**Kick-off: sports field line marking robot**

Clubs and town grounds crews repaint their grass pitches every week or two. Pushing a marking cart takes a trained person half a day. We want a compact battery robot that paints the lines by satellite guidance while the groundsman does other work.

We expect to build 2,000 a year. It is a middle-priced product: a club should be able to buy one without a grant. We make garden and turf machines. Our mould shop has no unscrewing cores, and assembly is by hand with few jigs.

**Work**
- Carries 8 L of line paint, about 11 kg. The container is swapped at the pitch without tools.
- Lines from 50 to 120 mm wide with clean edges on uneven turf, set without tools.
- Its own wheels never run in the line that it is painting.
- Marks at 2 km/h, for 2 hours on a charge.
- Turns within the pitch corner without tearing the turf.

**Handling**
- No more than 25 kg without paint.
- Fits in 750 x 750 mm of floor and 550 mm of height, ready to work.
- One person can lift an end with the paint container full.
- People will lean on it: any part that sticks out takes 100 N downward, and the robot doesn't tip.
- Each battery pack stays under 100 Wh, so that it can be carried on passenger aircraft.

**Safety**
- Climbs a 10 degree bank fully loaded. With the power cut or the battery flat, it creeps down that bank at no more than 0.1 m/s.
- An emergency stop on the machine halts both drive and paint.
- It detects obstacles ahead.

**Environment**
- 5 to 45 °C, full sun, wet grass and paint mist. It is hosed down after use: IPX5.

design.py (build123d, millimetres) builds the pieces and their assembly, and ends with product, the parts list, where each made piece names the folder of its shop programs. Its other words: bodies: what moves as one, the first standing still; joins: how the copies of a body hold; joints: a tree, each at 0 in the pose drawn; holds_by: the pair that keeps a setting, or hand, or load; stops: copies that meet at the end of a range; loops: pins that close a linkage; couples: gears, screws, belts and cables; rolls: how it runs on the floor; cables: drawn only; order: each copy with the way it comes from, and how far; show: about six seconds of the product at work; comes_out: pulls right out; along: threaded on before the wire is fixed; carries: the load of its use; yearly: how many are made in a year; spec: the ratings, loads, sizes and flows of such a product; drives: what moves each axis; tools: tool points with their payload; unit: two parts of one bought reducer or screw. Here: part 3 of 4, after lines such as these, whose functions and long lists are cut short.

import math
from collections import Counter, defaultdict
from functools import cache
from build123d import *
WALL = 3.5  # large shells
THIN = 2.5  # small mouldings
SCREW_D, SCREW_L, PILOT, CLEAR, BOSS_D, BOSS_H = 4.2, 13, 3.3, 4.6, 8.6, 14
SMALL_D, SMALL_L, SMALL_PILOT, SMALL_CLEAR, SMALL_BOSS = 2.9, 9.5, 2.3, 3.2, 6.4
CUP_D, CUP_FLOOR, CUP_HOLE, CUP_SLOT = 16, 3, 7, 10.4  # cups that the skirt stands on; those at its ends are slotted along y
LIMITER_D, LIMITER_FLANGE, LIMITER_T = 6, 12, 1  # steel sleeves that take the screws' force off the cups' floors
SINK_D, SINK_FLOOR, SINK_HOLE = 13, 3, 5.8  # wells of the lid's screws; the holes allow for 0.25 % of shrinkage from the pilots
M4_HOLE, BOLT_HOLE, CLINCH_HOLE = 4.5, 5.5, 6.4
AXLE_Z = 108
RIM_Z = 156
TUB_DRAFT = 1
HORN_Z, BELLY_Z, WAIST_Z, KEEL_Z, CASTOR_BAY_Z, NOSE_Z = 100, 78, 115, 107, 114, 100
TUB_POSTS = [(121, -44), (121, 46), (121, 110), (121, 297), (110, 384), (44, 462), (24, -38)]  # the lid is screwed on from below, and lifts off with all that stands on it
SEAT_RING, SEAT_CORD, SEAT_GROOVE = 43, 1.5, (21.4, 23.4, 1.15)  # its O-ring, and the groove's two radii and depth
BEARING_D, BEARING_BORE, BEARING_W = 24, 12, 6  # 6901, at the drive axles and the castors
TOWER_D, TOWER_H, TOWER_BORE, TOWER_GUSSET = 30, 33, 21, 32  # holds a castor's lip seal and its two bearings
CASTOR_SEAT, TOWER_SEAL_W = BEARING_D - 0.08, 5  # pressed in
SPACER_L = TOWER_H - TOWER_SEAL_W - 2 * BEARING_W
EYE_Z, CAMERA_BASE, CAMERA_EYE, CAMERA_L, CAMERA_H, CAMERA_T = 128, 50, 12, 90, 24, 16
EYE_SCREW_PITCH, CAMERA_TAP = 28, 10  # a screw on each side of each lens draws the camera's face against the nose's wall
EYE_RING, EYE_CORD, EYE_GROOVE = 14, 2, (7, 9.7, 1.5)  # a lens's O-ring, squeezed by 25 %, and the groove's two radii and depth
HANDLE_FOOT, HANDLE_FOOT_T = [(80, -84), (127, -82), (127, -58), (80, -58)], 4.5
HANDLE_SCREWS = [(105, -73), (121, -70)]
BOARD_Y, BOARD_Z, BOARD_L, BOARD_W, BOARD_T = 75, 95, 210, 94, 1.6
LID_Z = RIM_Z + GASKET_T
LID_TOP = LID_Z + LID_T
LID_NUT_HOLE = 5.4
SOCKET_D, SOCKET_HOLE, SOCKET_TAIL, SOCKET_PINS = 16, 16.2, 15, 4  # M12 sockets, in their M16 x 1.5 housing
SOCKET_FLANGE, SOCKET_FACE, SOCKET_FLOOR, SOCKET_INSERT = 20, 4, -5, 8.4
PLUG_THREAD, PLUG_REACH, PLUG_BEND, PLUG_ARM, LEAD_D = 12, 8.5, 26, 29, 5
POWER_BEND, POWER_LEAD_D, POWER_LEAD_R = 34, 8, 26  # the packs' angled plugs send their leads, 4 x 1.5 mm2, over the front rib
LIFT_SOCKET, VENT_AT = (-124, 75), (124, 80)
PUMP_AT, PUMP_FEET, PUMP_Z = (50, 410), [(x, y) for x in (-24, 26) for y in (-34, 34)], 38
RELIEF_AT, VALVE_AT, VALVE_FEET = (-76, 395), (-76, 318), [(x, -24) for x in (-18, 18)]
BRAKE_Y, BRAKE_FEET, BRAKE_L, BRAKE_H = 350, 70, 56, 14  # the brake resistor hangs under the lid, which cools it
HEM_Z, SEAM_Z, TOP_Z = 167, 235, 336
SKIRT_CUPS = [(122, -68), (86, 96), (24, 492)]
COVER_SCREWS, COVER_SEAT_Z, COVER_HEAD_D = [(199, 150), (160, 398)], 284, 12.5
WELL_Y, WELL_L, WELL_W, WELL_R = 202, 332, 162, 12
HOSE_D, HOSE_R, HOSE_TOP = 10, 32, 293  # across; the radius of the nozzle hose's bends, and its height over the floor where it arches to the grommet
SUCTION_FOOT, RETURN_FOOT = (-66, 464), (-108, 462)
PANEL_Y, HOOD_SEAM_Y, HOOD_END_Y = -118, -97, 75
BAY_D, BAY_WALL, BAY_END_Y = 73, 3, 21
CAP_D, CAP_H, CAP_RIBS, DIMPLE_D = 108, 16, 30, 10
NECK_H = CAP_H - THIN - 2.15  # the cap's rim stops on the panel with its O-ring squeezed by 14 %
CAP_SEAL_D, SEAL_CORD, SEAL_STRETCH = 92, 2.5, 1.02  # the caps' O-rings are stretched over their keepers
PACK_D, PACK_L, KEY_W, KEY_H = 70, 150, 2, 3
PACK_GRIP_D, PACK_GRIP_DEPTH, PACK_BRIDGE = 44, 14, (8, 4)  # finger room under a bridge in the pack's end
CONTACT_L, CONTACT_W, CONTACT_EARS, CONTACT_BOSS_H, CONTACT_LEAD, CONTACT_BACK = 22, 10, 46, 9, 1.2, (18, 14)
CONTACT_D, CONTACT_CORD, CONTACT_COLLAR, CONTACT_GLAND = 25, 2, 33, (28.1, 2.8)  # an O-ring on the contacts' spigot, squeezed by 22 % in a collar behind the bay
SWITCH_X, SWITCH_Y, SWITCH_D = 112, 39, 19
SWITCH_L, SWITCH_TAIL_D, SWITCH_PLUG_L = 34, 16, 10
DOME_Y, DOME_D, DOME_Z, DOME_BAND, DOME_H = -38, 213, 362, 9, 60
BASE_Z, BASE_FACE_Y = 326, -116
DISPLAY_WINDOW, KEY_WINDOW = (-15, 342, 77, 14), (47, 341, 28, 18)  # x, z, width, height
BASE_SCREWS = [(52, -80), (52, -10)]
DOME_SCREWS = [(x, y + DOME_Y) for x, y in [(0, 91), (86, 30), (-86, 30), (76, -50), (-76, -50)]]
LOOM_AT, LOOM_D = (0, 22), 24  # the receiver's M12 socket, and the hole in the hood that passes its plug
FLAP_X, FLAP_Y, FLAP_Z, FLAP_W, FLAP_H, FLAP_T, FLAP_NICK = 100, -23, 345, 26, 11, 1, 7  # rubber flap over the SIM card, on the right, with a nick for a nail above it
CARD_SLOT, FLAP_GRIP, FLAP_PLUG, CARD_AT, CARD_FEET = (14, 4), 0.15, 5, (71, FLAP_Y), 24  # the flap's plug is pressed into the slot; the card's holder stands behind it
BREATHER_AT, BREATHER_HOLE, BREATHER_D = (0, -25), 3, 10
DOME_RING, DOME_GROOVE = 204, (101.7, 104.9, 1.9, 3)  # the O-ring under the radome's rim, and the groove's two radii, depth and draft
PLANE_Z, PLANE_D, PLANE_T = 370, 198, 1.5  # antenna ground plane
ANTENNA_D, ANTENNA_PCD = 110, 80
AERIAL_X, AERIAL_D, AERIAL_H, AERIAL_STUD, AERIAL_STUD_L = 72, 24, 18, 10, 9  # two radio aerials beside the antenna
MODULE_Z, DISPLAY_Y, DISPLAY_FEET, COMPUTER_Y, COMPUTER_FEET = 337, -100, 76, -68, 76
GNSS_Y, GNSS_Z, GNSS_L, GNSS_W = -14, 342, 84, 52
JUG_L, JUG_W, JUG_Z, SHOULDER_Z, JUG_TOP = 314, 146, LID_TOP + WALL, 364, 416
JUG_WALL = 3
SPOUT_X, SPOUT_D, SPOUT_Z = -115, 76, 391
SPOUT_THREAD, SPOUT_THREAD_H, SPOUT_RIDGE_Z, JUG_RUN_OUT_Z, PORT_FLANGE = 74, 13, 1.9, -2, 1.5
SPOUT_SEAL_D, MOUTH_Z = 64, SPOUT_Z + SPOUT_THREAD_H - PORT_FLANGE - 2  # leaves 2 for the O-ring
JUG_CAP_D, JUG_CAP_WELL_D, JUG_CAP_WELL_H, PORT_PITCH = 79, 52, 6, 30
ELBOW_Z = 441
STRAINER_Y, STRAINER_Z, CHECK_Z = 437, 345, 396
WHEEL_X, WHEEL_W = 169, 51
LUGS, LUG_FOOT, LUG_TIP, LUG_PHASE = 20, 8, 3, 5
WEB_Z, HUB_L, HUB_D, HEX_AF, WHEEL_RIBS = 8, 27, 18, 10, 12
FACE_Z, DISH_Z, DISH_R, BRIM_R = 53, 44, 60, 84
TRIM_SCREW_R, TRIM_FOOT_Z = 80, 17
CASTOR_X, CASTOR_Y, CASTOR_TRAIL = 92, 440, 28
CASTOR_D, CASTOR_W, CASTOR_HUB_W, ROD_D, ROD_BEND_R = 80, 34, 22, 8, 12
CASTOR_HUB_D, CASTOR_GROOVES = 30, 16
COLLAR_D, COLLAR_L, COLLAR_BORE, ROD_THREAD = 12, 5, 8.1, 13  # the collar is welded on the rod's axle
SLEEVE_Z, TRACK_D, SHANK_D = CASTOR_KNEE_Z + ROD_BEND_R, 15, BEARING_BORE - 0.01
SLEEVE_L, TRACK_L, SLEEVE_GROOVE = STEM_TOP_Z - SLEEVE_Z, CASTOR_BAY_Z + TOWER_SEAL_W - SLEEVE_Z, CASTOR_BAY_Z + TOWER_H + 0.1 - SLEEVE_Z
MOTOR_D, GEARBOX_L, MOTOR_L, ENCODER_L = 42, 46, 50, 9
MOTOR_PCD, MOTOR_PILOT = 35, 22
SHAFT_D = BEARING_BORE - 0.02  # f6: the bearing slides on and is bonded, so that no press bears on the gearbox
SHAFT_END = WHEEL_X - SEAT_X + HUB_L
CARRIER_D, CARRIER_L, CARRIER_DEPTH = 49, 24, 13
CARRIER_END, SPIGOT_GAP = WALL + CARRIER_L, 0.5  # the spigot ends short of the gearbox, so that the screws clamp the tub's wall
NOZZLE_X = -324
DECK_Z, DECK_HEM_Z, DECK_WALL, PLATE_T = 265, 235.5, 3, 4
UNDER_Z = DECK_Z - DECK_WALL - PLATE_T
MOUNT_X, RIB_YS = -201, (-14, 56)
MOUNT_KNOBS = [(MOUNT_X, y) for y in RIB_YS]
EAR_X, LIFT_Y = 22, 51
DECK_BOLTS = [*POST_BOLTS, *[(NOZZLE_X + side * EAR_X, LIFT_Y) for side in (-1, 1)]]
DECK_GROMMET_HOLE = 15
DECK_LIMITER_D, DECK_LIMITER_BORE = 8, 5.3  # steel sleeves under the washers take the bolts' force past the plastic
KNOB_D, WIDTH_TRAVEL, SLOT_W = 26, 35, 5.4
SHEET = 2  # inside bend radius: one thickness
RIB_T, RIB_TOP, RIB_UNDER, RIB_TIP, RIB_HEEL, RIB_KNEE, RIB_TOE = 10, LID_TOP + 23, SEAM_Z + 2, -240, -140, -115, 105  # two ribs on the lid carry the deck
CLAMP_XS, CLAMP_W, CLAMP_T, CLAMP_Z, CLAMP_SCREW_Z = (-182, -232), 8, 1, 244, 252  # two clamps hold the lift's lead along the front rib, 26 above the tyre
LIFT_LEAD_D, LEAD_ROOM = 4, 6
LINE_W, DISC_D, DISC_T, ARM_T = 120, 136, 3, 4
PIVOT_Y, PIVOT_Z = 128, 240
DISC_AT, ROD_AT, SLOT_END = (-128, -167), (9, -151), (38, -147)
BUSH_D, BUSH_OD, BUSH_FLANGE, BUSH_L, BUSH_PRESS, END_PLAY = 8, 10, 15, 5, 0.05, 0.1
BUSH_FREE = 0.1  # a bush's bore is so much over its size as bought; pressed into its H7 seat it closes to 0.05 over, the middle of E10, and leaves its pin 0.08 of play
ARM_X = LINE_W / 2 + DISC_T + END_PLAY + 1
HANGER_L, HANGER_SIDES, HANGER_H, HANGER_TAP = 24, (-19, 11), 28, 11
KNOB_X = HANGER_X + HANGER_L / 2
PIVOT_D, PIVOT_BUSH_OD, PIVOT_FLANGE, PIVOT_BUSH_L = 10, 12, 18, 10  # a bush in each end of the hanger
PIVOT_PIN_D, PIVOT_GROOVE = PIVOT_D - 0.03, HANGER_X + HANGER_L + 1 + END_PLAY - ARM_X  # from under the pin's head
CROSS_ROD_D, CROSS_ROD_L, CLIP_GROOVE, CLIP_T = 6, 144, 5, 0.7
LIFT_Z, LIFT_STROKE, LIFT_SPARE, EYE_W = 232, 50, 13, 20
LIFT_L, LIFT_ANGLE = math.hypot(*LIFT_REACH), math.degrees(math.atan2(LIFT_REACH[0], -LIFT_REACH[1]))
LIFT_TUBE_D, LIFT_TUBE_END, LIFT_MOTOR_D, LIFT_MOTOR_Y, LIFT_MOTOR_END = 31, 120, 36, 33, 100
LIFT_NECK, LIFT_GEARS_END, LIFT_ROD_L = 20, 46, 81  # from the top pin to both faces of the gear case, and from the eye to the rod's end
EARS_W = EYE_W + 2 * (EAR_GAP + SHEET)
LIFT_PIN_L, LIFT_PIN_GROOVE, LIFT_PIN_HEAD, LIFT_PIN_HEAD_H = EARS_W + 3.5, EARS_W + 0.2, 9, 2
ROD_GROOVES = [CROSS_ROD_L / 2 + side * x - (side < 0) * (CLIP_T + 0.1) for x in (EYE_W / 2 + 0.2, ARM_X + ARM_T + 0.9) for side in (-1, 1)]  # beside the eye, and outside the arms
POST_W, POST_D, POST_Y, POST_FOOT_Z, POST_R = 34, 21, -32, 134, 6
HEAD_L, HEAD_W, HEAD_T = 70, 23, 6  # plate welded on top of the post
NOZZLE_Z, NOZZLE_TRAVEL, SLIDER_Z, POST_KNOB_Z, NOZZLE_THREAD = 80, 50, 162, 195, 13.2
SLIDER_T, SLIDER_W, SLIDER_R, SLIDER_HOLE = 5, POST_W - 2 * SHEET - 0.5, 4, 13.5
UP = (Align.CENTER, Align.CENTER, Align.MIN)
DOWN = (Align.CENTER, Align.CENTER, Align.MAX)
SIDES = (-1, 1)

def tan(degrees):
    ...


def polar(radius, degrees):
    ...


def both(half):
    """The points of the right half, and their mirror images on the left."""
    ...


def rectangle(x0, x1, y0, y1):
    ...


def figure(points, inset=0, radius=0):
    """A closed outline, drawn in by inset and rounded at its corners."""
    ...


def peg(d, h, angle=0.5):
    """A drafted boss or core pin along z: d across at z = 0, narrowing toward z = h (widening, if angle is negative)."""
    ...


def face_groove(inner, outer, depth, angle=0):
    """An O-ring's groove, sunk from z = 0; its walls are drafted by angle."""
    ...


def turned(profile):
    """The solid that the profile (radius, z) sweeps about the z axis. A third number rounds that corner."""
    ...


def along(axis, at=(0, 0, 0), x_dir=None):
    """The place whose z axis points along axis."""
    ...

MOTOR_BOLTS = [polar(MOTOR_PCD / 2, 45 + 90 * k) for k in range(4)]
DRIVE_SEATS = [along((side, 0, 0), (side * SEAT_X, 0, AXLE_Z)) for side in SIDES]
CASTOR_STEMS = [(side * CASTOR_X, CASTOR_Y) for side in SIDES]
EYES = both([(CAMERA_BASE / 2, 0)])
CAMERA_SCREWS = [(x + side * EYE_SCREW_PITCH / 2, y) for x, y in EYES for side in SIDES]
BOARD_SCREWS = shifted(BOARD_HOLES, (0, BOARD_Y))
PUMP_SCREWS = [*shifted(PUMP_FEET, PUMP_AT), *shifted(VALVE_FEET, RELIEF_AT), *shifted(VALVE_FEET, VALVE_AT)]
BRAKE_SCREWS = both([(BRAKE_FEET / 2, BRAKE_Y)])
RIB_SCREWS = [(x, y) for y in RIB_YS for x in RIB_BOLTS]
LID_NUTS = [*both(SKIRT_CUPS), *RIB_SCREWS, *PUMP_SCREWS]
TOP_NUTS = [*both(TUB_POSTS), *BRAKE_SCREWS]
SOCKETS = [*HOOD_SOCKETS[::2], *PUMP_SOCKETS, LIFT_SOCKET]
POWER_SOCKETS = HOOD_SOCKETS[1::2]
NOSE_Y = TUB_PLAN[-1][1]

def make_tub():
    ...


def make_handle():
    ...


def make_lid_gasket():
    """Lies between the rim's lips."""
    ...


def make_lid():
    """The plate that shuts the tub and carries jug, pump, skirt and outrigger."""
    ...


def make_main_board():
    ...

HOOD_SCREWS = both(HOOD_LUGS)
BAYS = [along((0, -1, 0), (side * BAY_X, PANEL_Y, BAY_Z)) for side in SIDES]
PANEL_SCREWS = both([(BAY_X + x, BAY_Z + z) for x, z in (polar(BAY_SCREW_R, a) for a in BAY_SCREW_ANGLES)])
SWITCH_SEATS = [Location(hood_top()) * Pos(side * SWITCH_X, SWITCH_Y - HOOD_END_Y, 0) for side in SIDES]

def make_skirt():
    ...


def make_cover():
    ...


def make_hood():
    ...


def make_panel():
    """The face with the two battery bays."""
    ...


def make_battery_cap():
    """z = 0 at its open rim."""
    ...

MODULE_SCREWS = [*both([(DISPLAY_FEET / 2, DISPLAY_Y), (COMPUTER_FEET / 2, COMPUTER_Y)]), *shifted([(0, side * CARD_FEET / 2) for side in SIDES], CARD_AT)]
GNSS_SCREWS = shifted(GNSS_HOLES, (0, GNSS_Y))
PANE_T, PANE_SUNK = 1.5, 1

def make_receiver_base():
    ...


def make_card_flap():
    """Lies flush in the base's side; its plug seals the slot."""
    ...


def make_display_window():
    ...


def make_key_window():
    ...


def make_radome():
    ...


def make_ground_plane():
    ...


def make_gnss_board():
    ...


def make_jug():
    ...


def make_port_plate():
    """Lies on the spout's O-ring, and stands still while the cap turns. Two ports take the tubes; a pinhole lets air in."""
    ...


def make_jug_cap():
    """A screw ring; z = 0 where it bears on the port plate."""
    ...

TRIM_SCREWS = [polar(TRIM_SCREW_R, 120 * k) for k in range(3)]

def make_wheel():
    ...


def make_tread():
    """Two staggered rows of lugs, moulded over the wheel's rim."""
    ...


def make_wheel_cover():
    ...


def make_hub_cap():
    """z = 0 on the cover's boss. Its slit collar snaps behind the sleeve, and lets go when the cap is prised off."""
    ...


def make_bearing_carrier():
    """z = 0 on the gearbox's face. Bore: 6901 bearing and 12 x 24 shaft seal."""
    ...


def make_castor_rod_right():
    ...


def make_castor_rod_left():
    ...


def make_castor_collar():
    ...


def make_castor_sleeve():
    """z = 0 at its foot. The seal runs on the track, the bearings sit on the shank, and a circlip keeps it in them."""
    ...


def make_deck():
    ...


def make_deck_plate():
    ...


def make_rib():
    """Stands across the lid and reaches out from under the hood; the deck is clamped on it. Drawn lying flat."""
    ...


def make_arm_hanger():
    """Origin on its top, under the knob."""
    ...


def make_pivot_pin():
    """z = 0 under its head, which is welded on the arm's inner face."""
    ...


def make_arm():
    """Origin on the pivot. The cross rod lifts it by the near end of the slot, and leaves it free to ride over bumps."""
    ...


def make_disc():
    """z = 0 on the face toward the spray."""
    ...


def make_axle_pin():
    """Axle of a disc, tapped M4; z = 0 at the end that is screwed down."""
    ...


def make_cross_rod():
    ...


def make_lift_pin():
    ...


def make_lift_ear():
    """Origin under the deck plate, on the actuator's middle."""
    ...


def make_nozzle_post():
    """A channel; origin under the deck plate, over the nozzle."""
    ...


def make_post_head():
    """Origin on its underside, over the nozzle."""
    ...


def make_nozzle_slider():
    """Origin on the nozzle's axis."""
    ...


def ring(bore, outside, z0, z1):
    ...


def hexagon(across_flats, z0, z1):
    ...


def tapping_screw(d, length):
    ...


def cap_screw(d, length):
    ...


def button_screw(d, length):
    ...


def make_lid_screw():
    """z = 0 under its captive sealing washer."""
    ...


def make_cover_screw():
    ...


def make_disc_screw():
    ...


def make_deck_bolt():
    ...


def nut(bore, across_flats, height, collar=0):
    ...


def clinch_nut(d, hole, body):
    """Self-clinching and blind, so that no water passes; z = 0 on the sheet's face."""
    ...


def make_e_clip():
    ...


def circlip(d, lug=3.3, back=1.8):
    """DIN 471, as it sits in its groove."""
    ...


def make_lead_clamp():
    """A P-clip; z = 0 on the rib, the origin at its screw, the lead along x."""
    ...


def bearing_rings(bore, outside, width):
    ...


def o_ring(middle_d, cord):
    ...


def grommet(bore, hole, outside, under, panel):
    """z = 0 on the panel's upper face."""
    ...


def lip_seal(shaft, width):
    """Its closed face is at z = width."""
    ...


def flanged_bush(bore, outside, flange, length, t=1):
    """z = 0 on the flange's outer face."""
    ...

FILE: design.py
def star_knob(stud, lobes):
    with BuildPart() as knob:
        with BuildSketch(Plane.XY.offset(4)) as star:
            Circle(KNOB_D / 2)
            hollow = 5.6 + 2.4 * (6 - lobes)
            with PolarLocations(KNOB_D / 2 + hollow - 2.6, lobes, 180):
                Circle(hollow, mode=Mode.SUBTRACT)
            fillet(star.vertices(), 1.5)
        extrude(amount=6)
        fillet(knob.edges().group_by(Axis.Z)[-1], 1)
        add(turned([(0, -stud), (2, -stud), (2.5, 0.5 - stud), (2.5, 0), (6, 0), (6.5, 4), (0, 4)]))
    return knob.part


# ---------------------------------------------------------------- gear motor, z outward from the gearbox's face

MOTOR_BACK = -GEARBOX_L - MOTOR_L


def make_gearbox_housing():
    r, shaft = MOTOR_D / 2, SHAFT_D / 2 + 0.05
    with BuildPart() as housing:
        add(turned([(4, -GEARBOX_L), (r, -GEARBOX_L), (r, -0.5), (r - 0.5, 0), (MOTOR_PILOT / 2 - 0.02, 0), (MOTOR_PILOT / 2 - 0.02, 2.5), (shaft, 2.5), (shaft, -12),
                    (r - 4, -12), (r - 4, 3 - GEARBOX_L), (4, 3 - GEARBOX_L)]))
        with Locations(*MOTOR_BOLTS):
            Cylinder(2, 10, align=DOWN, mode=Mode.SUBTRACT)
    return housing.part


def make_gearbox_output():
    """Three planet stages as one carrier, and the shaft with its hexagon and its M6 hole."""
    r, shaft, shoulder = MOTOR_D / 2 - 4.5, SHAFT_D / 2, SHAFT_END - HUB_L
    with BuildPart() as output:
        add(turned([(3.5, 3.2 - GEARBOX_L), (r, 3.2 - GEARBOX_L), (r, -12.2), (shaft, -12.2), (shaft, shoulder - 1), (shaft - 1, shoulder), (0, shoulder), (0, 12 - GEARBOX_L), (3.5, 12 - GEARBOX_L)]))
        add(hexagon(HEX_AF, shoulder - 1, SHAFT_END))
        with Locations((0, 0, SHAFT_END)):
            Cylinder(3, 16, align=DOWN, mode=Mode.SUBTRACT)
    return output.part


def make_motor_stator():
    r = MOTOR_D / 2
    return turned([(2.55, MOTOR_BACK), (r - 1, MOTOR_BACK), (r, MOTOR_BACK + 1), (r, -GEARBOX_L - 0.5), (r - 0.5, -GEARBOX_L), (2.55, -GEARBOX_L), (2.55, -GEARBOX_L - 6),
                   (11.5, -GEARBOX_L - 6), (11.5, MOTOR_BACK + 6), (2.55, MOTOR_BACK + 6)])


def make_motor_rotor():
    """Shaft, magnets and sun pinion."""
    return turned([(0, MOTOR_BACK - 5), (2.5, MOTOR_BACK - 5), (2.5, MOTOR_BACK + 6.2), (11, MOTOR_BACK + 6.2), (11, -GEARBOX_L - 6.2), (2.5, -GEARBOX_L - 6.2),
                   (2.5, 2 - GEARBOX_L), (3.3, 2 - GEARBOX_L), (3.3, 11 - GEARBOX_L), (0, 11 - GEARBOX_L)])


def make_motor_encoder():
    return turned([(0, MOTOR_BACK - ENCODER_L), (17, MOTOR_BACK - ENCODER_L), (18, MOTOR_BACK), (8, MOTOR_BACK), (8, MOTOR_BACK - 6), (0, MOTOR_BACK - 6)])


def make_castor_wheel():
    """A flat side, with a ring round the hub's recess."""
    r, hub, side, seam = CASTOR_D / 2 - 6, CASTOR_HUB_W / 2, CASTOR_W / 2 - 0.5, CASTOR_HUB_D / 2
    half = [(ROD_D / 2 + 0.1, hub), (8, hub), (11, side), (seam - 0.3, side), (seam - 0.3, side - 1), (seam + 0.3, side - 1), (seam + 0.3, side), (r, side)]
    return turned([*half, *[(a, -b) for a, b in reversed(half)]])


def make_castor_tyre():
    with BuildPart() as tyre:
        add(ring(CASTOR_D - 12, CASTOR_D, -CASTOR_W / 2, CASTOR_W / 2))
        fillet(tyre.edges().filter_by(GeomType.CIRCLE).sort_by(SortBy.RADIUS)[-2:], 5)
        for side in SIDES:  # two staggered rows of slanted grooves
            with PolarLocations(CASTOR_D / 2, CASTOR_GROOVES, (side > 0) * 180 / CASTOR_GROOVES), Locations(Pos(0, 0, side * 6.5) * Rot(side * 30, 0, 0)):
                Box(2.4, 2, 10, mode=Mode.SUBTRACT)
    return tyre.part


# ---------------------------------------------------------------- disc lift actuator, about its top pin; the rod runs toward -z

LIFT_PORT = along((1, 0, 0), (LIFT_MOTOR_D / 2 + 1, 20, -(LIFT_NECK + LIFT_GEARS_END) / 2))  # its M12 socket, unplugged when the outrigger is taken off


def make_lift_housing():
    with BuildPart() as housing:
        with BuildSketch(Plane.XY.offset(-LIFT_NECK)):
            with Locations((0, LIFT_MOTOR_Y / 2)):
                SlotCenterToCenter(LIFT_MOTOR_Y, LIFT_MOTOR_D + 2, rotation=90)
        extrude(amount=LIFT_NECK - LIFT_GEARS_END)  # spur gears
        with BuildSketch(Plane.XY.offset(-LIFT_GEARS_END)) as tube:
            Rectangle(LIFT_TUBE_D, LIFT_TUBE_D)
            fillet(tube.vertices().group_by(Axis.Y)[0], LIFT_TUBE_D / 2 - 0.5)
            chamfer(tube.vertices().group_by(Axis.Y)[-1], 6)
        extrude(amount=LIFT_GEARS_END - LIFT_TUBE_END)  # lead screw and end switches
        with Locations((0, LIFT_MOTOR_Y, -LIFT_GEARS_END)):
            Cylinder(LIFT_MOTOR_D / 2, LIFT_MOTOR_END - LIFT_GEARS_END, align=DOWN)
        add(turned([(0, -LIFT_NECK), (EYE_W / 2, -LIFT_NECK), (EYE_W / 2, 7), (EYE_W / 2 - 1, 8), (0, 8)]))
        Cylinder(CROSS_ROD_D / 2 + 0.05, 2 * EYE_W, rotation=(0, 90, 0), mode=Mode.SUBTRACT)
        with Locations((0, 0, -LIFT_TUBE_END)):
            Cylinder(EYE_W / 2 + 0.05, LIFT_TUBE_END - LIFT_GEARS_END - 2, align=UP, mode=Mode.SUBTRACT)
        with Locations(LIFT_PORT):
            Cylinder(SOCKET_FLANGE / 2, SOCKET_FACE, align=UP)
            add(plug_room(), mode=Mode.SUBTRACT)
    return housing.part


def make_lift_rod():
    """Origin in its eye."""
    with BuildPart() as rod:
        add(turned([(0, -8), (EYE_W / 2 - 1, -8), (EYE_W / 2, -7), (EYE_W / 2, LIFT_ROD_L), (0, LIFT_ROD_L)]))
        Cylinder(CROSS_ROD_D / 2 + 0.05, 2 * EYE_W, rotation=(0, 90, 0), mode=Mode.SUBTRACT)
    return rod.part


# ---------------------------------------------------------------- paint circuit

BORE = 7
GRIP = 15  # depth to which a tube goes into a push-in socket


def push_in(end, d=19.5, neck=14.5, start=0):
    """A push-in socket for 10 mm tube along z, with its release collar at z = end."""
    r, tube = d / 2, HOSE_D / 2
    return turned([(BORE / 2, start), (neck / 2, start), (neck / 2, end - GRIP - 3.5), (r, end - GRIP - 1), (r, end - 3), (r - 2.5, end - 3), (r - 2.5, end - 2),
                   (r - 0.6, end - 2), (r - 0.6, end), (tube, end), (tube, end - GRIP), (BORE / 2, end - GRIP)])


def tube(length):
    return ring(BORE, HOSE_D, 0, length)


ELBOW_LEG, CHECK_L, STRAINER_INLET, STRAINER_OUTLET = 31, 46, 32, 23


def make_elbow():
    with BuildPart() as elbow:
        add(Solid.make_sphere(7.2))
        with Locations(along((0, 0, -1)), along((0, 1, 0))):
            add(push_in(ELBOW_LEG, start=0.5))
        with Locations(along((1, 0, 0), (0, 10.5, -10.5))):
            add(ring(3.2, 7.4, -10, 10))  # fixing eye
        with Locations(along((0, 0, -1)), along((0, 1, 0))):
            add(Pos(0, 0, -3) * peg(BORE - 0.4, 12, 0.001), mode=Mode.SUBTRACT)
    return elbow.part


def straight_fitting():
    """Check valve or union."""
    with BuildPart() as fitting:
        with Locations(along((0, 0, 1)), along((0, 0, -1))):
            add(push_in(CHECK_L / 2, 19))
    return fitting.part


def make_strainer():
    """Origin on its axis, under the inlet; the bowl points to -y."""
    outlet = SUCTION_FOOT[1] - STRAINER_Y
    with BuildPart() as strainer:
        with Locations(along((0, 1, 0))):
            add(turned([(0, -39), (16.5, -39), (16.5, -25), (19.5, -25), (19.5, -13), (18, -13), (18, -12), (19.5, -12), (19.5, -10), (18, -9), (18, 14), (16, 16), (6.9, 16), (6.9, outlet), (0, outlet)]))
        add(push_in(STRAINER_INLET, 17, 13, 10))
        with Locations((0, outlet, 0)):
            add(Solid.make_sphere(7.1))
            add(along((0, 0, -1)) * push_in(STRAINER_OUTLET, 17, 13, 0.5))
            add(Pos(0, 0, 3) * peg(BORE - 0.4, -11, 0.001), mode=Mode.SUBTRACT)
        with Locations(along((0, 1, 0))):
            add(turned([(0, -36), (13.5, -36), (13.5, 12), (3, 12), (3, outlet), (0, outlet)]), mode=Mode.SUBTRACT)
        Cylinder(BORE / 2, STRAINER_INLET, align=UP, mode=Mode.SUBTRACT)
        with Locations((0, 0, STRAINER_INLET)):
            Cylinder(HOSE_D / 2, GRIP, align=DOWN, mode=Mode.SUBTRACT)
    return strainer.part


PUMP_PORTS = [(-62, y, PUMP_Z) for y in (15, -15)]  # in, out
RELIEF_WAYS, VALVE_WAYS, PORT_REACH = [(1, 0, 0), (0, 1, 0), (0, -1, 0)], [(0, 1, 0), (-1, 0, 0)], 32  # in, overflow, through; in, out


def make_pump():
    """Diaphragm head, motor and rubber foot plate."""
    with BuildPart() as pump:
        with BuildSketch():
            with Locations((1, 0)):
                RectangleRounded(64, 80, 6)
            with Locations(*PUMP_FEET):
                Circle(CLEAR / 2, mode=Mode.SUBTRACT)
        extrude(amount=3)
        Box(40, 30, PUMP_Z - 15, align=UP)
        with BuildSketch(along((1, 0, 0), (-42, 0, PUMP_Z))):
            RectangleRounded(54, 54, 10)
        extrude(amount=38)
        with Locations(along((1, 0, 0), (-4, 0, PUMP_Z))):
            add(turned([(0, 0), (22, 0), (22, 68), (20, 70), (0, 70)]))
        with Locations(*[along((-1, 0, 0), port) for port in PUMP_PORTS]):
            add(push_in(0, start=-20))
    return pump.part


def valve_body(ways, top):
    """A foot, a block with push-in ports that point these ways, and the profile (radius, z) that stands on it."""
    with BuildPart() as valve:
        with BuildSketch():
            with Locations((0, -9)):
                RectangleRounded(50, 44, 4)
            with Locations(*VALVE_FEET):
                Circle(CLEAR / 2, mode=Mode.SUBTRACT)
        extrude(amount=3)
        Box(24, 24, PUMP_Z + 14, align=UP)
        with Locations((0, 0, PUMP_Z + 14)):
            add(turned(top))
        with Locations(*[along(way, (0, 0, PUMP_Z)) * Pos(0, 0, PORT_REACH) for way in ways]):
            add(push_in(0, start=-20))
            Cylinder(BORE / 2 - 0.5, 30, align=DOWN, mode=Mode.SUBTRACT)
    return valve.part


def make_valve():
    """The coil opens the way to the nozzle."""
    return valve_body(VALVE_WAYS, [(0, 0), (15, 0), (15, 34), (6, 34), (6, 40), (0, 40)])


def make_relief_valve():
    """Its sprung diaphragm opens the overflow at 2 bar."""
    return valve_body(RELIEF_WAYS, [(0, 0), (14, 0), (14, 5), (9, 10), (9, 24), (11, 24), (11, 34), (0, 34)])


BODY_TOP, FITTING_THREAD = SLIDER_Z - NOZZLE_Z, 14


def make_nozzle_body():
    """z = 0 at the spray tip; the diaphragm check valve lies toward +y."""
    with BuildPart() as body:
        add(turned([(0, 12), (7.5, 12), (7.5, 20), (9.5, 20), (9.5, 23), (7.5, 23), (7.5, 36), (9.5, 38), (9.5, BODY_TOP - 20), (0, BODY_TOP - 20)]))
        add(hexagon(19, BODY_TOP - 20, BODY_TOP))
        with Locations(along((0, 1, 0), (0, 0, 45))):
            add(turned([(0, 0), (9, 0), (9, 11), (12, 13), (12, 20), (14, 20), (14, 31), (11, 35), (0, 35)]))
            with Locations((0, 0, 20)), PolarLocations(13.5, 6):
                Cylinder(3.5, 10, align=UP)
        Cylinder(3, BODY_TOP, align=UP, mode=Mode.SUBTRACT)
        with Locations((0, 0, BODY_TOP)):
            Cylinder(NOZZLE_THREAD / 2, 12, align=DOWN, mode=Mode.SUBTRACT)
    return body.part


def make_nozzle_cap():
    with BuildPart() as cap:
        add(turned([(5.5, 6), (9.5, 6), (10, 11), (13, 12), (14.5, 27), (7.5, 27), (7.5, 23), (9.5, 23), (9.5, 20), (7.5, 20), (7.5, 9), (5.5, 9)]))
        with PolarLocations(15, 2):
            with Locations((0, 0, 14)):
                Box(8, 2.5, 17)
    return cap.part


def make_spray_tip():
    with BuildPart() as tip:
        add(turned([(0.4, 0), (5.5, 0), (5.5, 9), (7.5, 9), (7.5, 12), (2.5, 12), (2.5, 2), (0.4, 1)]))
        with GridLocations(0, 12, 1, 2):
            Box(12, 4, 5.8, mode=Mode.SUBTRACT)
        Box(12, 0.8, 1.2, mode=Mode.SUBTRACT)  # the fan stands across the line
    return tip.part


def make_nozzle_fitting():
    with BuildPart() as fitting:
        add(hexagon(17, 0, 6))
        Cylinder(NOZZLE_THREAD / 2, FITTING_THREAD, align=DOWN)
        Cylinder(BORE / 2, 30, mode=Mode.SUBTRACT)
        add(push_in(22, 17, 13, 1))
    return fitting.part


# ---------------------------------------------------------------- electrics

def switch_barrel():
    return turned([(0, -SWITCH_L), (SWITCH_TAIL_D / 2, -SWITCH_L), (SWITCH_TAIL_D / 2, -16), (SWITCH_D / 2, -16), (SWITCH_D / 2, 0), (0, 0)])


def make_switch_plug():
    """z = 0 at the end of the switch that it is pushed on."""
    r = SWITCH_TAIL_D / 2
    return turned([(0, -SWITCH_PLUG_L), (r, -SWITCH_PLUG_L), (r + 1.2, -4), (r + 1.2, 8), (r, 8), (r, 0), (0, 0)])


def make_stop_body():
    with BuildPart() as body:
        add(switch_barrel())
        add(turned([(6.05, 0), (12.5, 0), (12.5, 1.5), (10.5, 3), (10.5, 5), (6.05, 5)]))
        Cylinder(6.05, 9, align=DOWN, mode=Mode.SUBTRACT)
    return body.part


def make_stop_head():
    with BuildPart() as head:
        add(turned([(0, -6), (6, -6), (6, 8), (10.7, 8), (10.7, 4.5), (12, 4.5), (13, 11), (16.5, 12), (16.5, 16), (14, 18.5), (9, 19.3), (8.5, 18.8), (0, 19.5)]))
    return head.part


def make_key_switch():
    with BuildPart() as switch:
        add(switch_barrel())
        add(turned([(0, 0), (SWITCH_D / 2, 0), (SWITCH_D / 2, 0.5), (11.5, 0.5), (11.5, 2), (10, 4), (8, 4), (8, 3), (0, 3)]))
        with BuildSketch(Plane.XY.offset(3)):
            SlotOverall(15, 4)
        extrude(amount=8, taper=5)
    return switch.part


def make_battery():
    """z = 0 at the contact end."""
    r = PACK_D / 2
    with BuildPart() as pack:
        add(turned([(0, 0), (r - 2, 0), (r, 2), (r, PACK_L - 9), (r - 2, PACK_L - 7), (r - 2, PACK_L - 4), (r, PACK_L - 2), (r - 1, PACK_L), (0, PACK_L)]))
        Box(CONTACT_L + 0.4, CONTACT_W + 0.4, 8.2, align=UP, mode=Mode.SUBTRACT)
        chamfer(pack.faces().sort_by(Axis.Z)[0].inner_wires()[0].edges(), CONTACT_LEAD)
        with Locations((0, 0, PACK_L)):
            Cylinder(PACK_GRIP_D / 2, PACK_GRIP_DEPTH, align=DOWN, mode=Mode.SUBTRACT)
            Box(PACK_GRIP_D + 2, *PACK_BRIDGE, align=DOWN)
        with Locations((0, r, 0)):
            Box(KEY_W + 1.5, 2 * KEY_H + 0.4, 34, align=UP, mode=Mode.SUBTRACT)
    return pack.part

def make_battery_contacts():
    """z = 0 on the collar and bosses behind the bay."""
    spigot, through = CONTACT_D / 2, CONTACT_BOSS_H + BAY_WALL - 0.3
    with BuildPart() as contacts:
        with BuildSketch():
            SlotOverall(CONTACT_EARS + 9, 12)
            Circle(CONTACT_COLLAR / 2)
            with GridLocations(CONTACT_EARS, 0, 2, 1):
                Circle(SMALL_CLEAR / 2, mode=Mode.SUBTRACT)
        extrude(amount=-2)
        Box(CONTACT_L, CONTACT_W, CONTACT_BOSS_H + BAY_WALL + 8.2, align=UP)
        chamfer(contacts.edges().group_by(Axis.Z)[-1], CONTACT_LEAD)
        add(turned([(0, 0), (spigot, 0), (spigot, through - 0.6), (spigot - 0.3, through), (0, through)]))
        Box(CONTACT_L, *CONTACT_BACK, align=DOWN)
    return contacts.part


def module(length, width, z0, z1, feet, hole=SMALL_CLEAR):
    """A cased unit with two feet that lie on z = 0."""
    with BuildPart() as unit:
        with BuildSketch():
            SlotCenterToCenter(feet, hole + 3.8)
            with GridLocations(feet, 0, 2, 1):
                Circle(hole / 2, mode=Mode.SUBTRACT)
        extrude(amount=2)
        with BuildSketch(Plane.XY.offset(z0)):
            RectangleRounded(length, width, 2)
        extrude(amount=z1 - z0)
    return unit.part


def make_camera():
    """z = 0 on its face, which lies on the inside of the nose."""
    eye, front = CAMERA_EYE / 2, WALL - 1
    with BuildPart() as camera:
        with BuildSketch():
            RectangleRounded(CAMERA_L, CAMERA_H, 3)
        extrude(amount=-CAMERA_T)
        with Locations(*EYES):
            add(turned([(0, 0), (eye, 0), (eye, front - 0.5), (eye - 0.5, front), (0, front)]))
            add(face_groove(*EYE_GROOVE), mode=Mode.SUBTRACT)
        with Locations(*CAMERA_SCREWS):
            Cylinder(4 / 2, CAMERA_TAP, align=DOWN, mode=Mode.SUBTRACT)
    return camera.part


def make_display():
    """Its face lies behind both windows."""
    left, right = DISPLAY_WINDOW[0] - DISPLAY_WINDOW[2] / 2, KEY_WINDOW[0] + KEY_WINDOW[2] / 2
    with BuildPart() as display:
        add(module(DISPLAY_FEET - 10, 18, -3, 12, DISPLAY_FEET))
        extrude(Pos(0, 0, -3) * figure(rectangle(left, right - 1, -11, -6)), amount=15)
    return display.part


def make_card_holder():
    """Its mouth points along +y, at the slot behind the flap."""
    with BuildPart() as holder:
        add(module(CARD_FEET - 8, 10, 0, FLAP_Z - MODULE_Z + 2.5, CARD_FEET))
        extrude(Pos(0, 0, FLAP_Z - MODULE_Z) * figure(rectangle(-CARD_SLOT[0] / 2, CARD_SLOT[0] / 2, 0, 22)), amount=2.5, both=True)
    return holder.part


def make_antenna():
    with BuildPart() as antenna:
        add(turned([(0, 0), (ANTENNA_D / 2, 0), (ANTENNA_D / 2, 9), (36, 9), (36, 17), (0, 17)]))  # two stacked patches
        with PolarLocations(ANTENNA_PCD / 2, 4):
            Cylinder(1.5, 8, align=UP, mode=Mode.SUBTRACT)
    return antenna.part


def make_aerial():
    """z = 0 on the ground plane."""
    r, stud = AERIAL_D / 2, AERIAL_STUD / 2
    return turned([(0, -AERIAL_STUD_L), (stud, -AERIAL_STUD_L), (stud, 0), (r, 0), (r - 1, AERIAL_H - 3), (r - 4, AERIAL_H), (0, AERIAL_H)])


def plug_room():
    """The ring-shaped room in an M12 socket."""
    return ring(SOCKET_INSERT, PLUG_THREAD, SOCKET_FLOOR, SOCKET_FACE)


def make_socket():
    """z = 0 on the lid; the four solder ends are drawn as one"""
    with BuildPart() as socket:
        Cylinder(SOCKET_FLANGE / 2, SOCKET_FACE, align=UP)
        Cylinder(SOCKET_D / 2, SOCKET_TAIL, align=DOWN)
        Cylinder(3.5, SOCKET_TAIL + SOCKET_PINS, align=DOWN)
        add(plug_room(), mode=Mode.SUBTRACT)
    return socket.part


def cable_plug(way, bend=PLUG_BEND):
    """z = 0 at the front of its ring; the lead leaves along `way`, from the height `bend`."""
    cup, ring_l, body = 4.35, 14, 9.5
    with BuildPart() as plug:
        add(turned([(0, 9), (cup, 9), (cup, 0), (PLUG_THREAD / 2, 0), (PLUG_THREAD / 2, PLUG_REACH), (10, PLUG_REACH), (10, ring_l), (body, ring_l), (body, bend + body), (0, bend + body)]))
        with Locations(along(way, (0, 0, bend))):
            Cylinder(body - 0.8, PLUG_ARM, align=UP)
    return plug.part


def make_vent():
    with BuildPart() as vent:
        add(hexagon(19, 0, 7))
        Cylinder(SOCKET_D / 2, 10, align=DOWN)
        Cylinder(4, 10, align=DOWN, mode=Mode.SUBTRACT)
    return vent.part


# ---------------------------------------------------------------- where the pieces stand

FLIP = Rot(180, 0, 0)
WHEELS = [along((side, 0, 0), (side * WHEEL_X, 0, AXLE_Z)) * Rot(0, 0, turn) for side, turn in zip(SIDES, (120, 0))]
CASTORS = [Pos(x, y, 0) for x, y in CASTOR_STEMS]
CASTOR_AXLES = [along((side, 0, 0), (side * CASTOR_X, CASTOR_Y - CASTOR_TRAIL, CASTOR_D / 2)) for side in SIDES]
CASTOR_BEARINGS = [Pos(x, y, CASTOR_BAY_Z + z) for x, y in CASTOR_STEMS for z in (TOWER_SEAL_W, TOWER_H - BEARING_W)]
BEARING_Z = CARRIER_END - CARRIER_DEPTH
CONTACT_SEATS = [bay * Pos(0, 0, PANEL_Y - BAY_END_Y - BAY_WALL - CONTACT_BOSS_H) for bay in BAYS]
DOME = Pos(0, DOME_Y, DOME_Z)
SPOUT = Pos(SPOUT_X, WELL_Y, SPOUT_Z + SPOUT_THREAD_H)
PORTS = [(SPOUT_X + side * PORT_PITCH / 2, WELL_Y) for side in SIDES]  # return, suction
TUBE_TOP = ELBOW_Z - ELBOW_LEG + GRIP
DIP_Z, RETURN_Z, DROP_Z = JUG_Z + JUG_WALL + 4, 300, 280
RISER_Z = STRAINER_Z + STRAINER_INLET - GRIP
LIFT = Pos(NOZZLE_X, LIFT_Y, LIFT_Z) * Rot(LIFT_ANGLE, 0, 0)
ROD_Y, ROD_Z = PIVOT_Y + ROD_AT[0], PIVOT_Z + ROD_AT[1]
DISC_Y, DISC_Z = PIVOT_Y + DISC_AT[0], PIVOT_Z + DISC_AT[1]
CROSS_ROD = along((1, 0, 0), (NOZZLE_X - CROSS_ROD_L / 2, ROD_Y, ROD_Z))
LIFT_PIN = along((1, 0, 0), (NOZZLE_X - EARS_W / 2, LIFT_Y, LIFT_Z), (0, 0, -1))
NOZZLE = Pos(NOZZLE_X, 0, NOZZLE_Z)
WIDTH_KNOBS = [(NOZZLE_X + side * KNOB_X, PIVOT_Y) for side in SIDES]
CAMERA_WAY = list(Vector(0, 1, -tan(TUB_DRAFT)).normalized())  # square to the drafted wall
CAMERA, GNSS = along(CAMERA_WAY, (0, NOSE_Y - WALL - (RIM_Z - EYE_Z) * tan(TUB_DRAFT), EYE_Z)), Pos(0, GNSS_Y, GNSS_Z)
CARD_HOLDER = Pos(*CARD_AT, MODULE_Z) * Rot(0, 0, -90)
PLUG_FOOT = LID_TOP + SOCKET_FACE - PLUG_REACH
ACTUATOR_PLUG = LIFT * LIFT_PORT * Pos(0, 0, SOCKET_FACE - PLUG_REACH)
LOOM_SOCKET = Pos(*LOOM_AT, BASE_Z) * FLIP
LOOM_PLUG_SEAT = LOOM_SOCKET * Pos(0, 0, SOCKET_FACE - PLUG_REACH)
AERIALS = [(side * AERIAL_X, DOME_Y) for side in SIDES]
CLAMPS = [along((0, 1, 0), (x, RIB_YS[1] + RIB_T / 2, CLAMP_SCREW_Z), (-1, 0, 0)) for x in CLAMP_XS]
CLAMPED_Y = RIB_YS[1] + RIB_T / 2 + CLAMP_T + LIFT_LEAD_D / 2
UNION_Z = DROP_Z + GRIP - CHECK_L


def at(points, z):
    return [Pos(x, y, z) for x, y in points]


def beside_nozzle(side, distance, y, z, facing=1):
    """A place at that distance from the nozzle, whose z axis points away from it (facing = -1: toward it)."""
    return along((side * facing, 0, 0), (NOZZLE_X + side * distance, y, z))


# ---------------------------------------------------------------- the product

def many(name, *numbers):
    """Names of copies: many("Pin", 3) is Pin-1 to Pin-3, many("Pin", 2, 3) is Pin-2 and Pin-3."""
    return [f"{name}-{n}" for n in range(numbers[0] if len(numbers) > 1 else 1, numbers[-1] + 1)]


def made(name, material, finish, **more):
    return {name: {"folder": name.lower().replace(" ", "_"), "material": material, "finish": finish, **more}}


def bought(names, what, finish=None, material=None, grams=None, **more):
    """names: one name, or several for the same part."""
    given = {key: value for key, value in (("finish", finish), ("material", material), ("grams", grams)) if value}
    return {name: {"bought": what, **given, **more} for name in ([names] if isinstance(names, str) else names)}


def thread(male, d, pitch, start, end):
    return {"male": male, "d": d, "pitch": pitch, "from": list(start), "to": list(end)}


def tapped(d, pitch, z0, z1):
    return [thread(False, d, pitch, (0, 0, z0), (0, 0, z1))]


def threaded(d, pitch, z0, z1):
    return [thread(True, d, pitch, (0, 0, z0), (0, 0, z1))]


def put(copies, way=None, travel=60, **more):
    return {"put": [copies] if isinstance(copies, str) else copies, **({"from": list(way), "travel": travel} if way else {}), **more}


def spot(place, *offset):
    return list((place * Pos(*offset)).position)


def lead(d, *points, finish="black rubber", on="frame"):
    """A cable through (place, direction) or (body, place, direction)."""
    return {"d": d, "finish": finish, "through": [[p[0] if len(p) > 2 else on, list(p[-2]), list(p[-1])] for p in points]}


if __name__ == "__main__":
    screw, small_screw, plate_screw, e_clip = tapping_screw(SCREW_D, SCREW_L), tapping_screw(SMALL_D, SMALL_L), button_screw(4, 10), make_e_clip()
    inner_6901, outer_6901 = bearing_rings(BEARING_BORE, BEARING_D, BEARING_W)
    socket, straight_plug, in_line = make_socket(), cable_plug((0, 0, 1)), straight_fitting()

    def copies(piece, places, offset=Location()):
        return [place * offset * piece for place in places]

    assembly = Compound(children=[
        Location() * make_tub(),  # Tub-1
        Location() * make_handle(),  # Handle-1
        *copies(screw, at(both(HANDLE_SCREWS), HORN_Z - HANDLE_FOOT_T), FLIP),  # Handle screw
        Pos(0, 0, RIM_Z) * make_lid_gasket(),  # Lid gasket-1
        Pos(0, 0, LID_Z) * make_lid(),  # Lid-1
        *copies(clinch_nut(4, LID_NUT_HOLE, 7.9), [*[nut_at * FLIP for nut_at in at(LID_NUTS, LID_Z)], *at(TOP_NUTS, LID_TOP)]),  # Lid nut
        *copies(make_lid_screw(), at(both(TUB_POSTS), LID_Z - SINK_FLOOR), FLIP),  # Lid screw
        Pos(0, BRAKE_Y, LID_Z) * FLIP * module(BRAKE_L, 26, 0, BRAKE_H, BRAKE_FEET, M4_HOLE),  # Brake resistor-1
        *copies(plate_screw, at(BRAKE_SCREWS, LID_Z - 2), FLIP),  # Resistor screw
        *copies(socket, [*at(SOCKETS, LID_TOP), LOOM_SOCKET]),  # Socket
        *copies(socket, at(POWER_SOCKETS, LID_TOP)),  # Power socket
        Pos(*VENT_AT, LID_TOP) * make_vent(),  # Vent-1
        *copies(nut(SOCKET_D, 19, 3), [*[under * FLIP for under in at([*SOCKETS, *POWER_SOCKETS, VENT_AT], LID_Z)], Pos(*LOOM_AT, BASE_Z + THIN)]),  # Socket nut
        *copies(straight_plug, [*at(SOCKETS, PLUG_FOOT), LOOM_PLUG_SEAT]),  # Plug
        *copies(cable_plug((0, -1, 0), POWER_BEND), at(POWER_SOCKETS, PLUG_FOOT)),  # Power plug
        ACTUATOR_PLUG * cable_plug((0, 1, 0)),  # Lift plug-1
        Pos(0, BOARD_Y, BOARD_Z) * make_main_board(),  # Main board-1
        *copies(small_screw, at(BOARD_SCREWS, BOARD_Z + BOARD_T)),  # Board screw
        CAMERA * make_camera(),  # Camera-1
        *copies(o_ring(EYE_RING + EYE_CORD, EYE_CORD), [CAMERA * eye for eye in at(EYES, -EYE_GROOVE[2] / 2)]),  # Camera seal
        *copies(make_lid_screw(), [CAMERA * hole for hole in at(CAMERA_SCREWS, WALL)]),  # Camera screw
        *copies(make_gearbox_housing(), DRIVE_SEATS),  # Gearbox housing
        *copies(make_gearbox_output(), DRIVE_SEATS),  # Gearbox output
        *copies(make_motor_stator(), DRIVE_SEATS),  # Motor stator
        *copies(make_motor_rotor(), DRIVE_SEATS),  # Motor rotor
        *copies(make_motor_encoder(), DRIVE_SEATS),  # Motor encoder
        *copies(o_ring(SEAT_GROOVE[0] + SEAT_GROOVE[1], SEAT_CORD), DRIVE_SEATS, Pos(0, 0, WALL - SEAT_GROOVE[2] / 2)),  # Drive gasket
        *copies(make_bearing_carrier(), DRIVE_SEATS),  # Bearing carrier
        *copies(outer_6901, DRIVE_SEATS, Pos(0, 0, BEARING_Z)),  # Axle bearing outer
        *copies(inner_6901, DRIVE_SEATS, Pos(0, 0, BEARING_Z)),  # Axle bearing inner
        *copies(lip_seal(SHAFT_D, CARRIER_DEPTH - BEARING_W), DRIVE_SEATS, Pos(0, 0, BEARING_Z + BEARING_W)),  # Shaft seal
        *copies(cap_screw(4, 35), [seat * bolt for seat in DRIVE_SEATS for bolt in at(MOTOR_BOLTS, CARRIER_END)]),  # Drive screw
        *copies(make_wheel(), WHEELS),  # Wheel
        *copies(make_tread(), WHEELS, Rot(0, 0, LUG_PHASE)),  # Tread
        *copies(make_wheel_cover(), WHEELS),  # Wheel cover
        *copies(screw, [wheel * hole for wheel in WHEELS for hole in at(TRIM_SCREWS, TRIM_FOOT_Z - 3)], FLIP),  # Wheel cover screw
        *copies(ring(6.4, 12, 0, 1.6), WHEELS, Pos(0, 0, HUB_L + WALL)),  # Wheel washer
        *copies(cap_screw(6, 16), WHEELS, Pos(0, 0, HUB_L + WALL + 1.6)),  # Wheel screw
        *copies(make_hub_cap(), WHEELS, Pos(0, 0, FACE_Z - 3)),  # Hub cap
        CASTORS[0] * make_castor_rod_left(),  # Castor rod left-1
        CASTORS[1] * make_castor_rod_right(),  # Castor rod right-1
        *copies(outer_6901, CASTOR_BEARINGS),  # Castor bearing outer
        *copies(inner_6901, CASTOR_BEARINGS),  # Castor bearing inner
        *copies(lip_seal(TRACK_D, TOWER_SEAL_W), at(CASTOR_STEMS, CASTOR_BAY_Z + TOWER_SEAL_W), FLIP),  # Castor seal
        *copies(make_castor_sleeve(), at(CASTOR_STEMS, SLEEVE_Z)),  # Castor sleeve
        *copies(ring(BEARING_BORE + 0.2, TRACK_D, 0, SPACER_L), at(CASTOR_STEMS, CASTOR_BAY_Z + TOWER_SEAL_W + BEARING_W)),  # Castor spacer
        *copies(circlip(BEARING_BORE), at(CASTOR_STEMS, SLEEVE_Z + SLEEVE_GROOVE)),  # Castor circlip
        *copies(make_castor_collar(), CASTOR_AXLES, Pos(0, 0, CASTOR_HUB_W / 2 + 0.2 + COLLAR_L) * FLIP),  # Castor collar
        *copies(nut(ROD_D, 13, 6.8, 2.4), CASTOR_AXLES, Pos(0, 0, -CASTOR_HUB_W / 2 - 0.2) * FLIP),  # Castor nut
        *copies(make_castor_wheel(), CASTOR_AXLES),  # Castor wheel
        *copies(make_castor_tyre(), CASTOR_AXLES),  # Castor tyre
        Pos(*PUMP_AT, LID_TOP) * make_pump(),  # Pump-1
        Pos(*RELIEF_AT, LID_TOP) * make_relief_valve(),  # Relief valve-1
        Pos(*VALVE_AT, LID_TOP) * make_valve(),  # Valve-1
        *copies(plate_screw, at(PUMP_SCREWS, LID_TOP + 3)),  # Pump screw
        Location() * make_skirt(),  # Skirt-1
        *copies(flanged_bush(4.3, LIMITER_D, LIMITER_FLANGE, CUP_FLOOR + LIMITER_T, LIMITER_T), at(both(SKIRT_CUPS), LID_TOP + CUP_FLOOR + LIMITER_T), FLIP),  # Skirt limiter
        *copies(button_screw(4, 12), at(both(SKIRT_CUPS), LID_TOP + CUP_FLOOR + LIMITER_T)),  # Skirt screw
        *copies(make_rib(), [along((0, -1, 0), (0, y + RIB_T / 2, 0)) for y in RIB_YS]),  # Rib
        *copies(cap_screw(4, 30), at(RIB_SCREWS, RIB_TOP)),  # Rib screw
        *copies(make_lead_clamp(), CLAMPS),  # Lead clamp
        *copies(button_screw(3, 8), CLAMPS, Pos(0, 0, CLAMP_T)),  # Clamp screw
        Location() * make_hood(),  # Hood-1
        *copies(screw, at(HOOD_SCREWS, SEAM_Z + 3)),  # Hood screw
        SWITCH_SEATS[0] * make_stop_body(),  # Stop button-1
        SWITCH_SEATS[0] * make_stop_head(),  # Stop button head-1
        SWITCH_SEATS[1] * make_key_switch(),  # Power switch-1
        SWITCH_SEATS[1] * ring(SWITCH_D + 0.2, 42, 0, 0.5),  # Legend plate-1
        *copies(nut(SWITCH_D, 22, 3), SWITCH_SEATS, Pos(0, 0, -WALL) * FLIP),  # Switch nut
        *copies(make_switch_plug(), SWITCH_SEATS, Pos(0, 0, -SWITCH_L)),  # Switch plug
        Location() * make_panel(),  # Battery panel-1
        *copies(small_screw, [along((0, -1, 0), (x, PANEL_Y, z)) for x, z in PANEL_SCREWS]),  # Panel screw
        *copies(make_battery_contacts(), CONTACT_SEATS),  # Battery contacts
        *copies(o_ring(CONTACT_D + CONTACT_CORD, CONTACT_CORD), CONTACT_SEATS, Pos(0, 0, CONTACT_GLAND[1] - CONTACT_CORD / 2)),  # Contact seal
        *copies(small_screw, [seat * Pos(side * CONTACT_EARS / 2, 0, -2) for seat in CONTACT_SEATS for side in SIDES], FLIP),  # Contact screw
        *copies(make_battery(), BAYS, Pos(0, 0, PANEL_Y - BAY_END_Y)),  # Battery
        *copies(o_ring(CAP_SEAL_D * SEAL_STRETCH + SEAL_CORD, SEAL_CORD), BAYS, Pos(0, 0, (NECK_H + CAP_H - THIN) / 2)),  # Cap seal
        *copies(make_battery_cap(), BAYS),  # Battery cap
        Location() * make_receiver_base(),  # Receiver base-1
        *copies(screw, at(both(BASE_SCREWS), BASE_Z - WALL), FLIP),  # Receiver screw
        Pos(*BREATHER_AT, BASE_Z + THIN) * ring(0, BREATHER_D, 0, 0.3),  # Breather-1
        along((0, -1, 0), (DISPLAY_WINDOW[0], BASE_FACE_Y + PANE_SUNK + PANE_T, DISPLAY_WINDOW[1])) * make_display_window(),  # Display window-1
        along((0, -1, 0), (KEY_WINDOW[0], BASE_FACE_Y + PANE_SUNK + PANE_T, KEY_WINDOW[1])) * make_key_window(),  # Key window-1
        Pos(0, DISPLAY_Y, MODULE_Z) * make_display(),  # Display-1
        Pos(0, COMPUTER_Y, MODULE_Z) * module(COMPUTER_FEET - 10, 42, BASE_Z + THIN - MODULE_Z, 12, COMPUTER_FEET),  # Computer-1
        CARD_HOLDER * make_card_holder(),  # Card holder-1
        Location() * make_card_flap(),  # Card flap-1
        GNSS * make_gnss_board(),  # GNSS board-1
        *copies(small_screw, [*at(MODULE_SCREWS, MODULE_Z + 2), *at(GNSS_SCREWS, GNSS_Z + BOARD_T)]),  # Module screw
        Pos(0, DOME_Y, PLANE_Z) * make_ground_plane(),  # Ground plane-1
        Pos(0, DOME_Y, PLANE_Z + PLANE_T) * make_antenna(),  # Antenna-1
        *copies(button_screw(3, 8), [Pos(0, DOME_Y) * Pos(*polar(ANTENNA_PCD / 2, 90 * k), PLANE_Z) for k in range(4)], FLIP),  # Antenna screw
        *copies(make_aerial(), at(AERIALS, PLANE_Z + PLANE_T)),  # Aerial
        *copies(nut(AERIAL_STUD, 16, 5), at(AERIALS, PLANE_Z), FLIP),  # Aerial nut
        DOME * Pos(0, 0, -DOME_GROOVE[2] / 2) * o_ring(DOME_RING + SEAL_CORD, SEAL_CORD),  # Radome seal-1
        DOME * make_radome(),  # Radome-1
        *copies(tapping_screw(SMALL_D, SCREW_L), at(DOME_SCREWS, PLANE_Z - THIN), FLIP),  # Radome screw
        Location() * make_cover(),  # Cover-1
        *copies(make_cover_screw(), at(both(COVER_SCREWS), COVER_SEAT_Z)),  # Cover screw

        Pos(*SUCTION_FOOT, DROP_Z) * tube(STRAINER_Z - STRAINER_OUTLET + GRIP - DROP_Z),  # Drop tube-1
        Pos(*SUCTION_FOOT, UNION_Z + CHECK_L / 2) * in_line,  # Union-1
        Pos(SUCTION_FOOT[0], STRAINER_Y, STRAINER_Z) * make_strainer(),  # Strainer-1
        Pos(SUCTION_FOOT[0], STRAINER_Y, RISER_Z) * tube(CHECK_Z + GRIP - RISER_Z),  # Riser tube-1
        Pos(SUCTION_FOOT[0], STRAINER_Y, CHECK_Z + CHECK_L / 2) * in_line,  # Check valve-1
        Location() * make_jug(),  # Jug-1
        SPOUT * make_jug_cap(),  # Jug cap-1
        SPOUT * make_port_plate(),  # Port plate-1
        SPOUT * Pos(0, 0, -PORT_FLANGE - 1) * o_ring(SPOUT_SEAL_D * SEAL_STRETCH + SEAL_CORD, SEAL_CORD),  # Jug seal-1
        Pos(*PORTS[0], RETURN_Z) * tube(TUBE_TOP - RETURN_Z),  # Return tube-1
        Pos(*PORTS[1], DIP_Z) * tube(TUBE_TOP - DIP_Z),  # Dip tube-1
        *copies(make_elbow(), at(PORTS, ELBOW_Z)),  # Elbow
        Location() * make_deck(),  # Deck-1
        Pos(0, 0, UNDER_Z) * make_deck_plate(),  # Deck plate-1
        Pos(NOZZLE_X, 0, DECK_Z) * grommet(HOSE_D + 1, DECK_GROMMET_HOLE, 21, 16.6, DECK_Z - UNDER_Z),  # Deck grommet-1
        *copies(ring(DECK_LIMITER_BORE, DECK_LIMITER_D, -DECK_WALL, 0), at(DECK_BOLTS, DECK_Z)),  # Deck limiter
        *copies(ring(5.3, 10, 0, 1), at(DECK_BOLTS, DECK_Z)),  # Deck washer
        *copies(ring(5.1, 9.2, 0, 1.2), at(DECK_BOLTS, DECK_Z + 1)),  # Spring washer
        *copies(make_deck_bolt(), at(DECK_BOLTS, DECK_Z + 2.2)),  # Deck bolt
        *copies(star_knob(16, 6), at([*WIDTH_KNOBS, *MOUNT_KNOBS], DECK_Z)),  # Star knob
        along((0, -1, 0), (NOZZLE_X, POST_Y, POST_KNOB_Z)) * star_knob(8, 5),  # Post knob-1
        Pos(NOZZLE_X, 0, UNDER_Z - HEAD_T) * make_post_head(),  # Post head-1
        Pos(NOZZLE_X, 0, UNDER_Z) * make_nozzle_post(),  # Nozzle post-1
        Pos(NOZZLE_X, 0, SLIDER_Z) * Rot(0, 0, 90) * make_nozzle_slider(),  # Nozzle slider-1
        NOZZLE * make_nozzle_body(),  # Nozzle body-1
        NOZZLE * make_nozzle_cap(),  # Nozzle cap-1
        NOZZLE * make_spray_tip(),  # Spray tip-1
        Pos(NOZZLE_X, 0, SLIDER_Z + SLIDER_T) * make_nozzle_fitting(),  # Nozzle fitting-1
        *copies(make_arm_hanger(), at(WIDTH_KNOBS, UNDER_Z)),  # Arm hanger
        *copies(flanged_bush(PIVOT_D + BUSH_FREE, PIVOT_BUSH_OD + BUSH_PRESS, PIVOT_FLANGE, PIVOT_BUSH_L),
                [beside_nozzle(side, KNOB_X + end * (HANGER_L / 2 + 1), PIVOT_Y, PIVOT_Z, -end) for side in SIDES for end in SIDES]),  # Pivot bush
        *copies(make_arm(), [along((1, 0, 0), (NOZZLE_X + side * (ARM_X + ARM_T / 2) - ARM_T / 2, PIVOT_Y, PIVOT_Z), (0, 1, 0)) for side in SIDES]),  # Arm
        *copies(flanged_bush(BUSH_D + BUSH_FREE, BUSH_OD + BUSH_PRESS, BUSH_FLANGE, BUSH_L), [beside_nozzle(side, ARM_X - 1, DISC_Y, DISC_Z) for side in SIDES]),  # Bush
        *copies(make_axle_pin(), [beside_nozzle(side, LINE_W / 2 + DISC_T, DISC_Y, DISC_Z) for side in SIDES]),  # Axle pin
        *copies(make_pivot_pin(), [beside_nozzle(side, ARM_X, PIVOT_Y, PIVOT_Z) for side in SIDES]),  # Pivot pin
        *copies(circlip(PIVOT_D), [beside_nozzle(side, ARM_X + PIVOT_GROOVE, PIVOT_Y, PIVOT_Z) for side in SIDES]),  # Pivot circlip
        *copies(make_disc(), [beside_nozzle(side, LINE_W / 2, DISC_Y, DISC_Z) for side in SIDES]),  # Disc
        *copies(make_disc_screw(), [beside_nozzle(side, LINE_W / 2, DISC_Y, DISC_Z, -1) for side in SIDES]),  # Disc screw
        *copies(make_lift_ear(), [Pos(NOZZLE_X, LIFT_Y, UNDER_Z) * Rot(0, 0, 90 - 90 * side) for side in SIDES]),  # Lift ear
        *copies(clinch_nut(5, CLINCH_HOLE, 8.7), at(DECK_BOLTS[-2:], UNDER_Z - SHEET), FLIP),  # Ear nut
        LIFT * make_lift_housing(),  # Lift actuator-1
        LIFT * Pos(0, 0, -LIFT_L) * make_lift_rod(),  # Lift rod-1
        LIFT_PIN * make_lift_pin(),  # Lift pin-1
        CROSS_ROD * make_cross_rod(),  # Cross rod-1
        *copies(e_clip, [*[CROSS_ROD * Pos(0, 0, z + 0.05) for z in ROD_GROOVES], LIFT_PIN * Pos(0, 0, LIFT_PIN_GROOVE + 0.05) * Rot(0, 0, 180)]),  # Clip
    ])

WHITE, DARK, BLACK, GREY = "#e4e4e4 plastic", "#4a4a4a plastic", "#1e1e1e plastic", "#9a9c9c plastic"
STAINLESS, BRIGHT, TAPPING, SMALL_TAPPING = "stainless steel 304", "stainless steel", f"TAPPING {SCREW_D}x{SCREW_L}", f"TAPPING {SMALL_D}x{SMALL_L}"
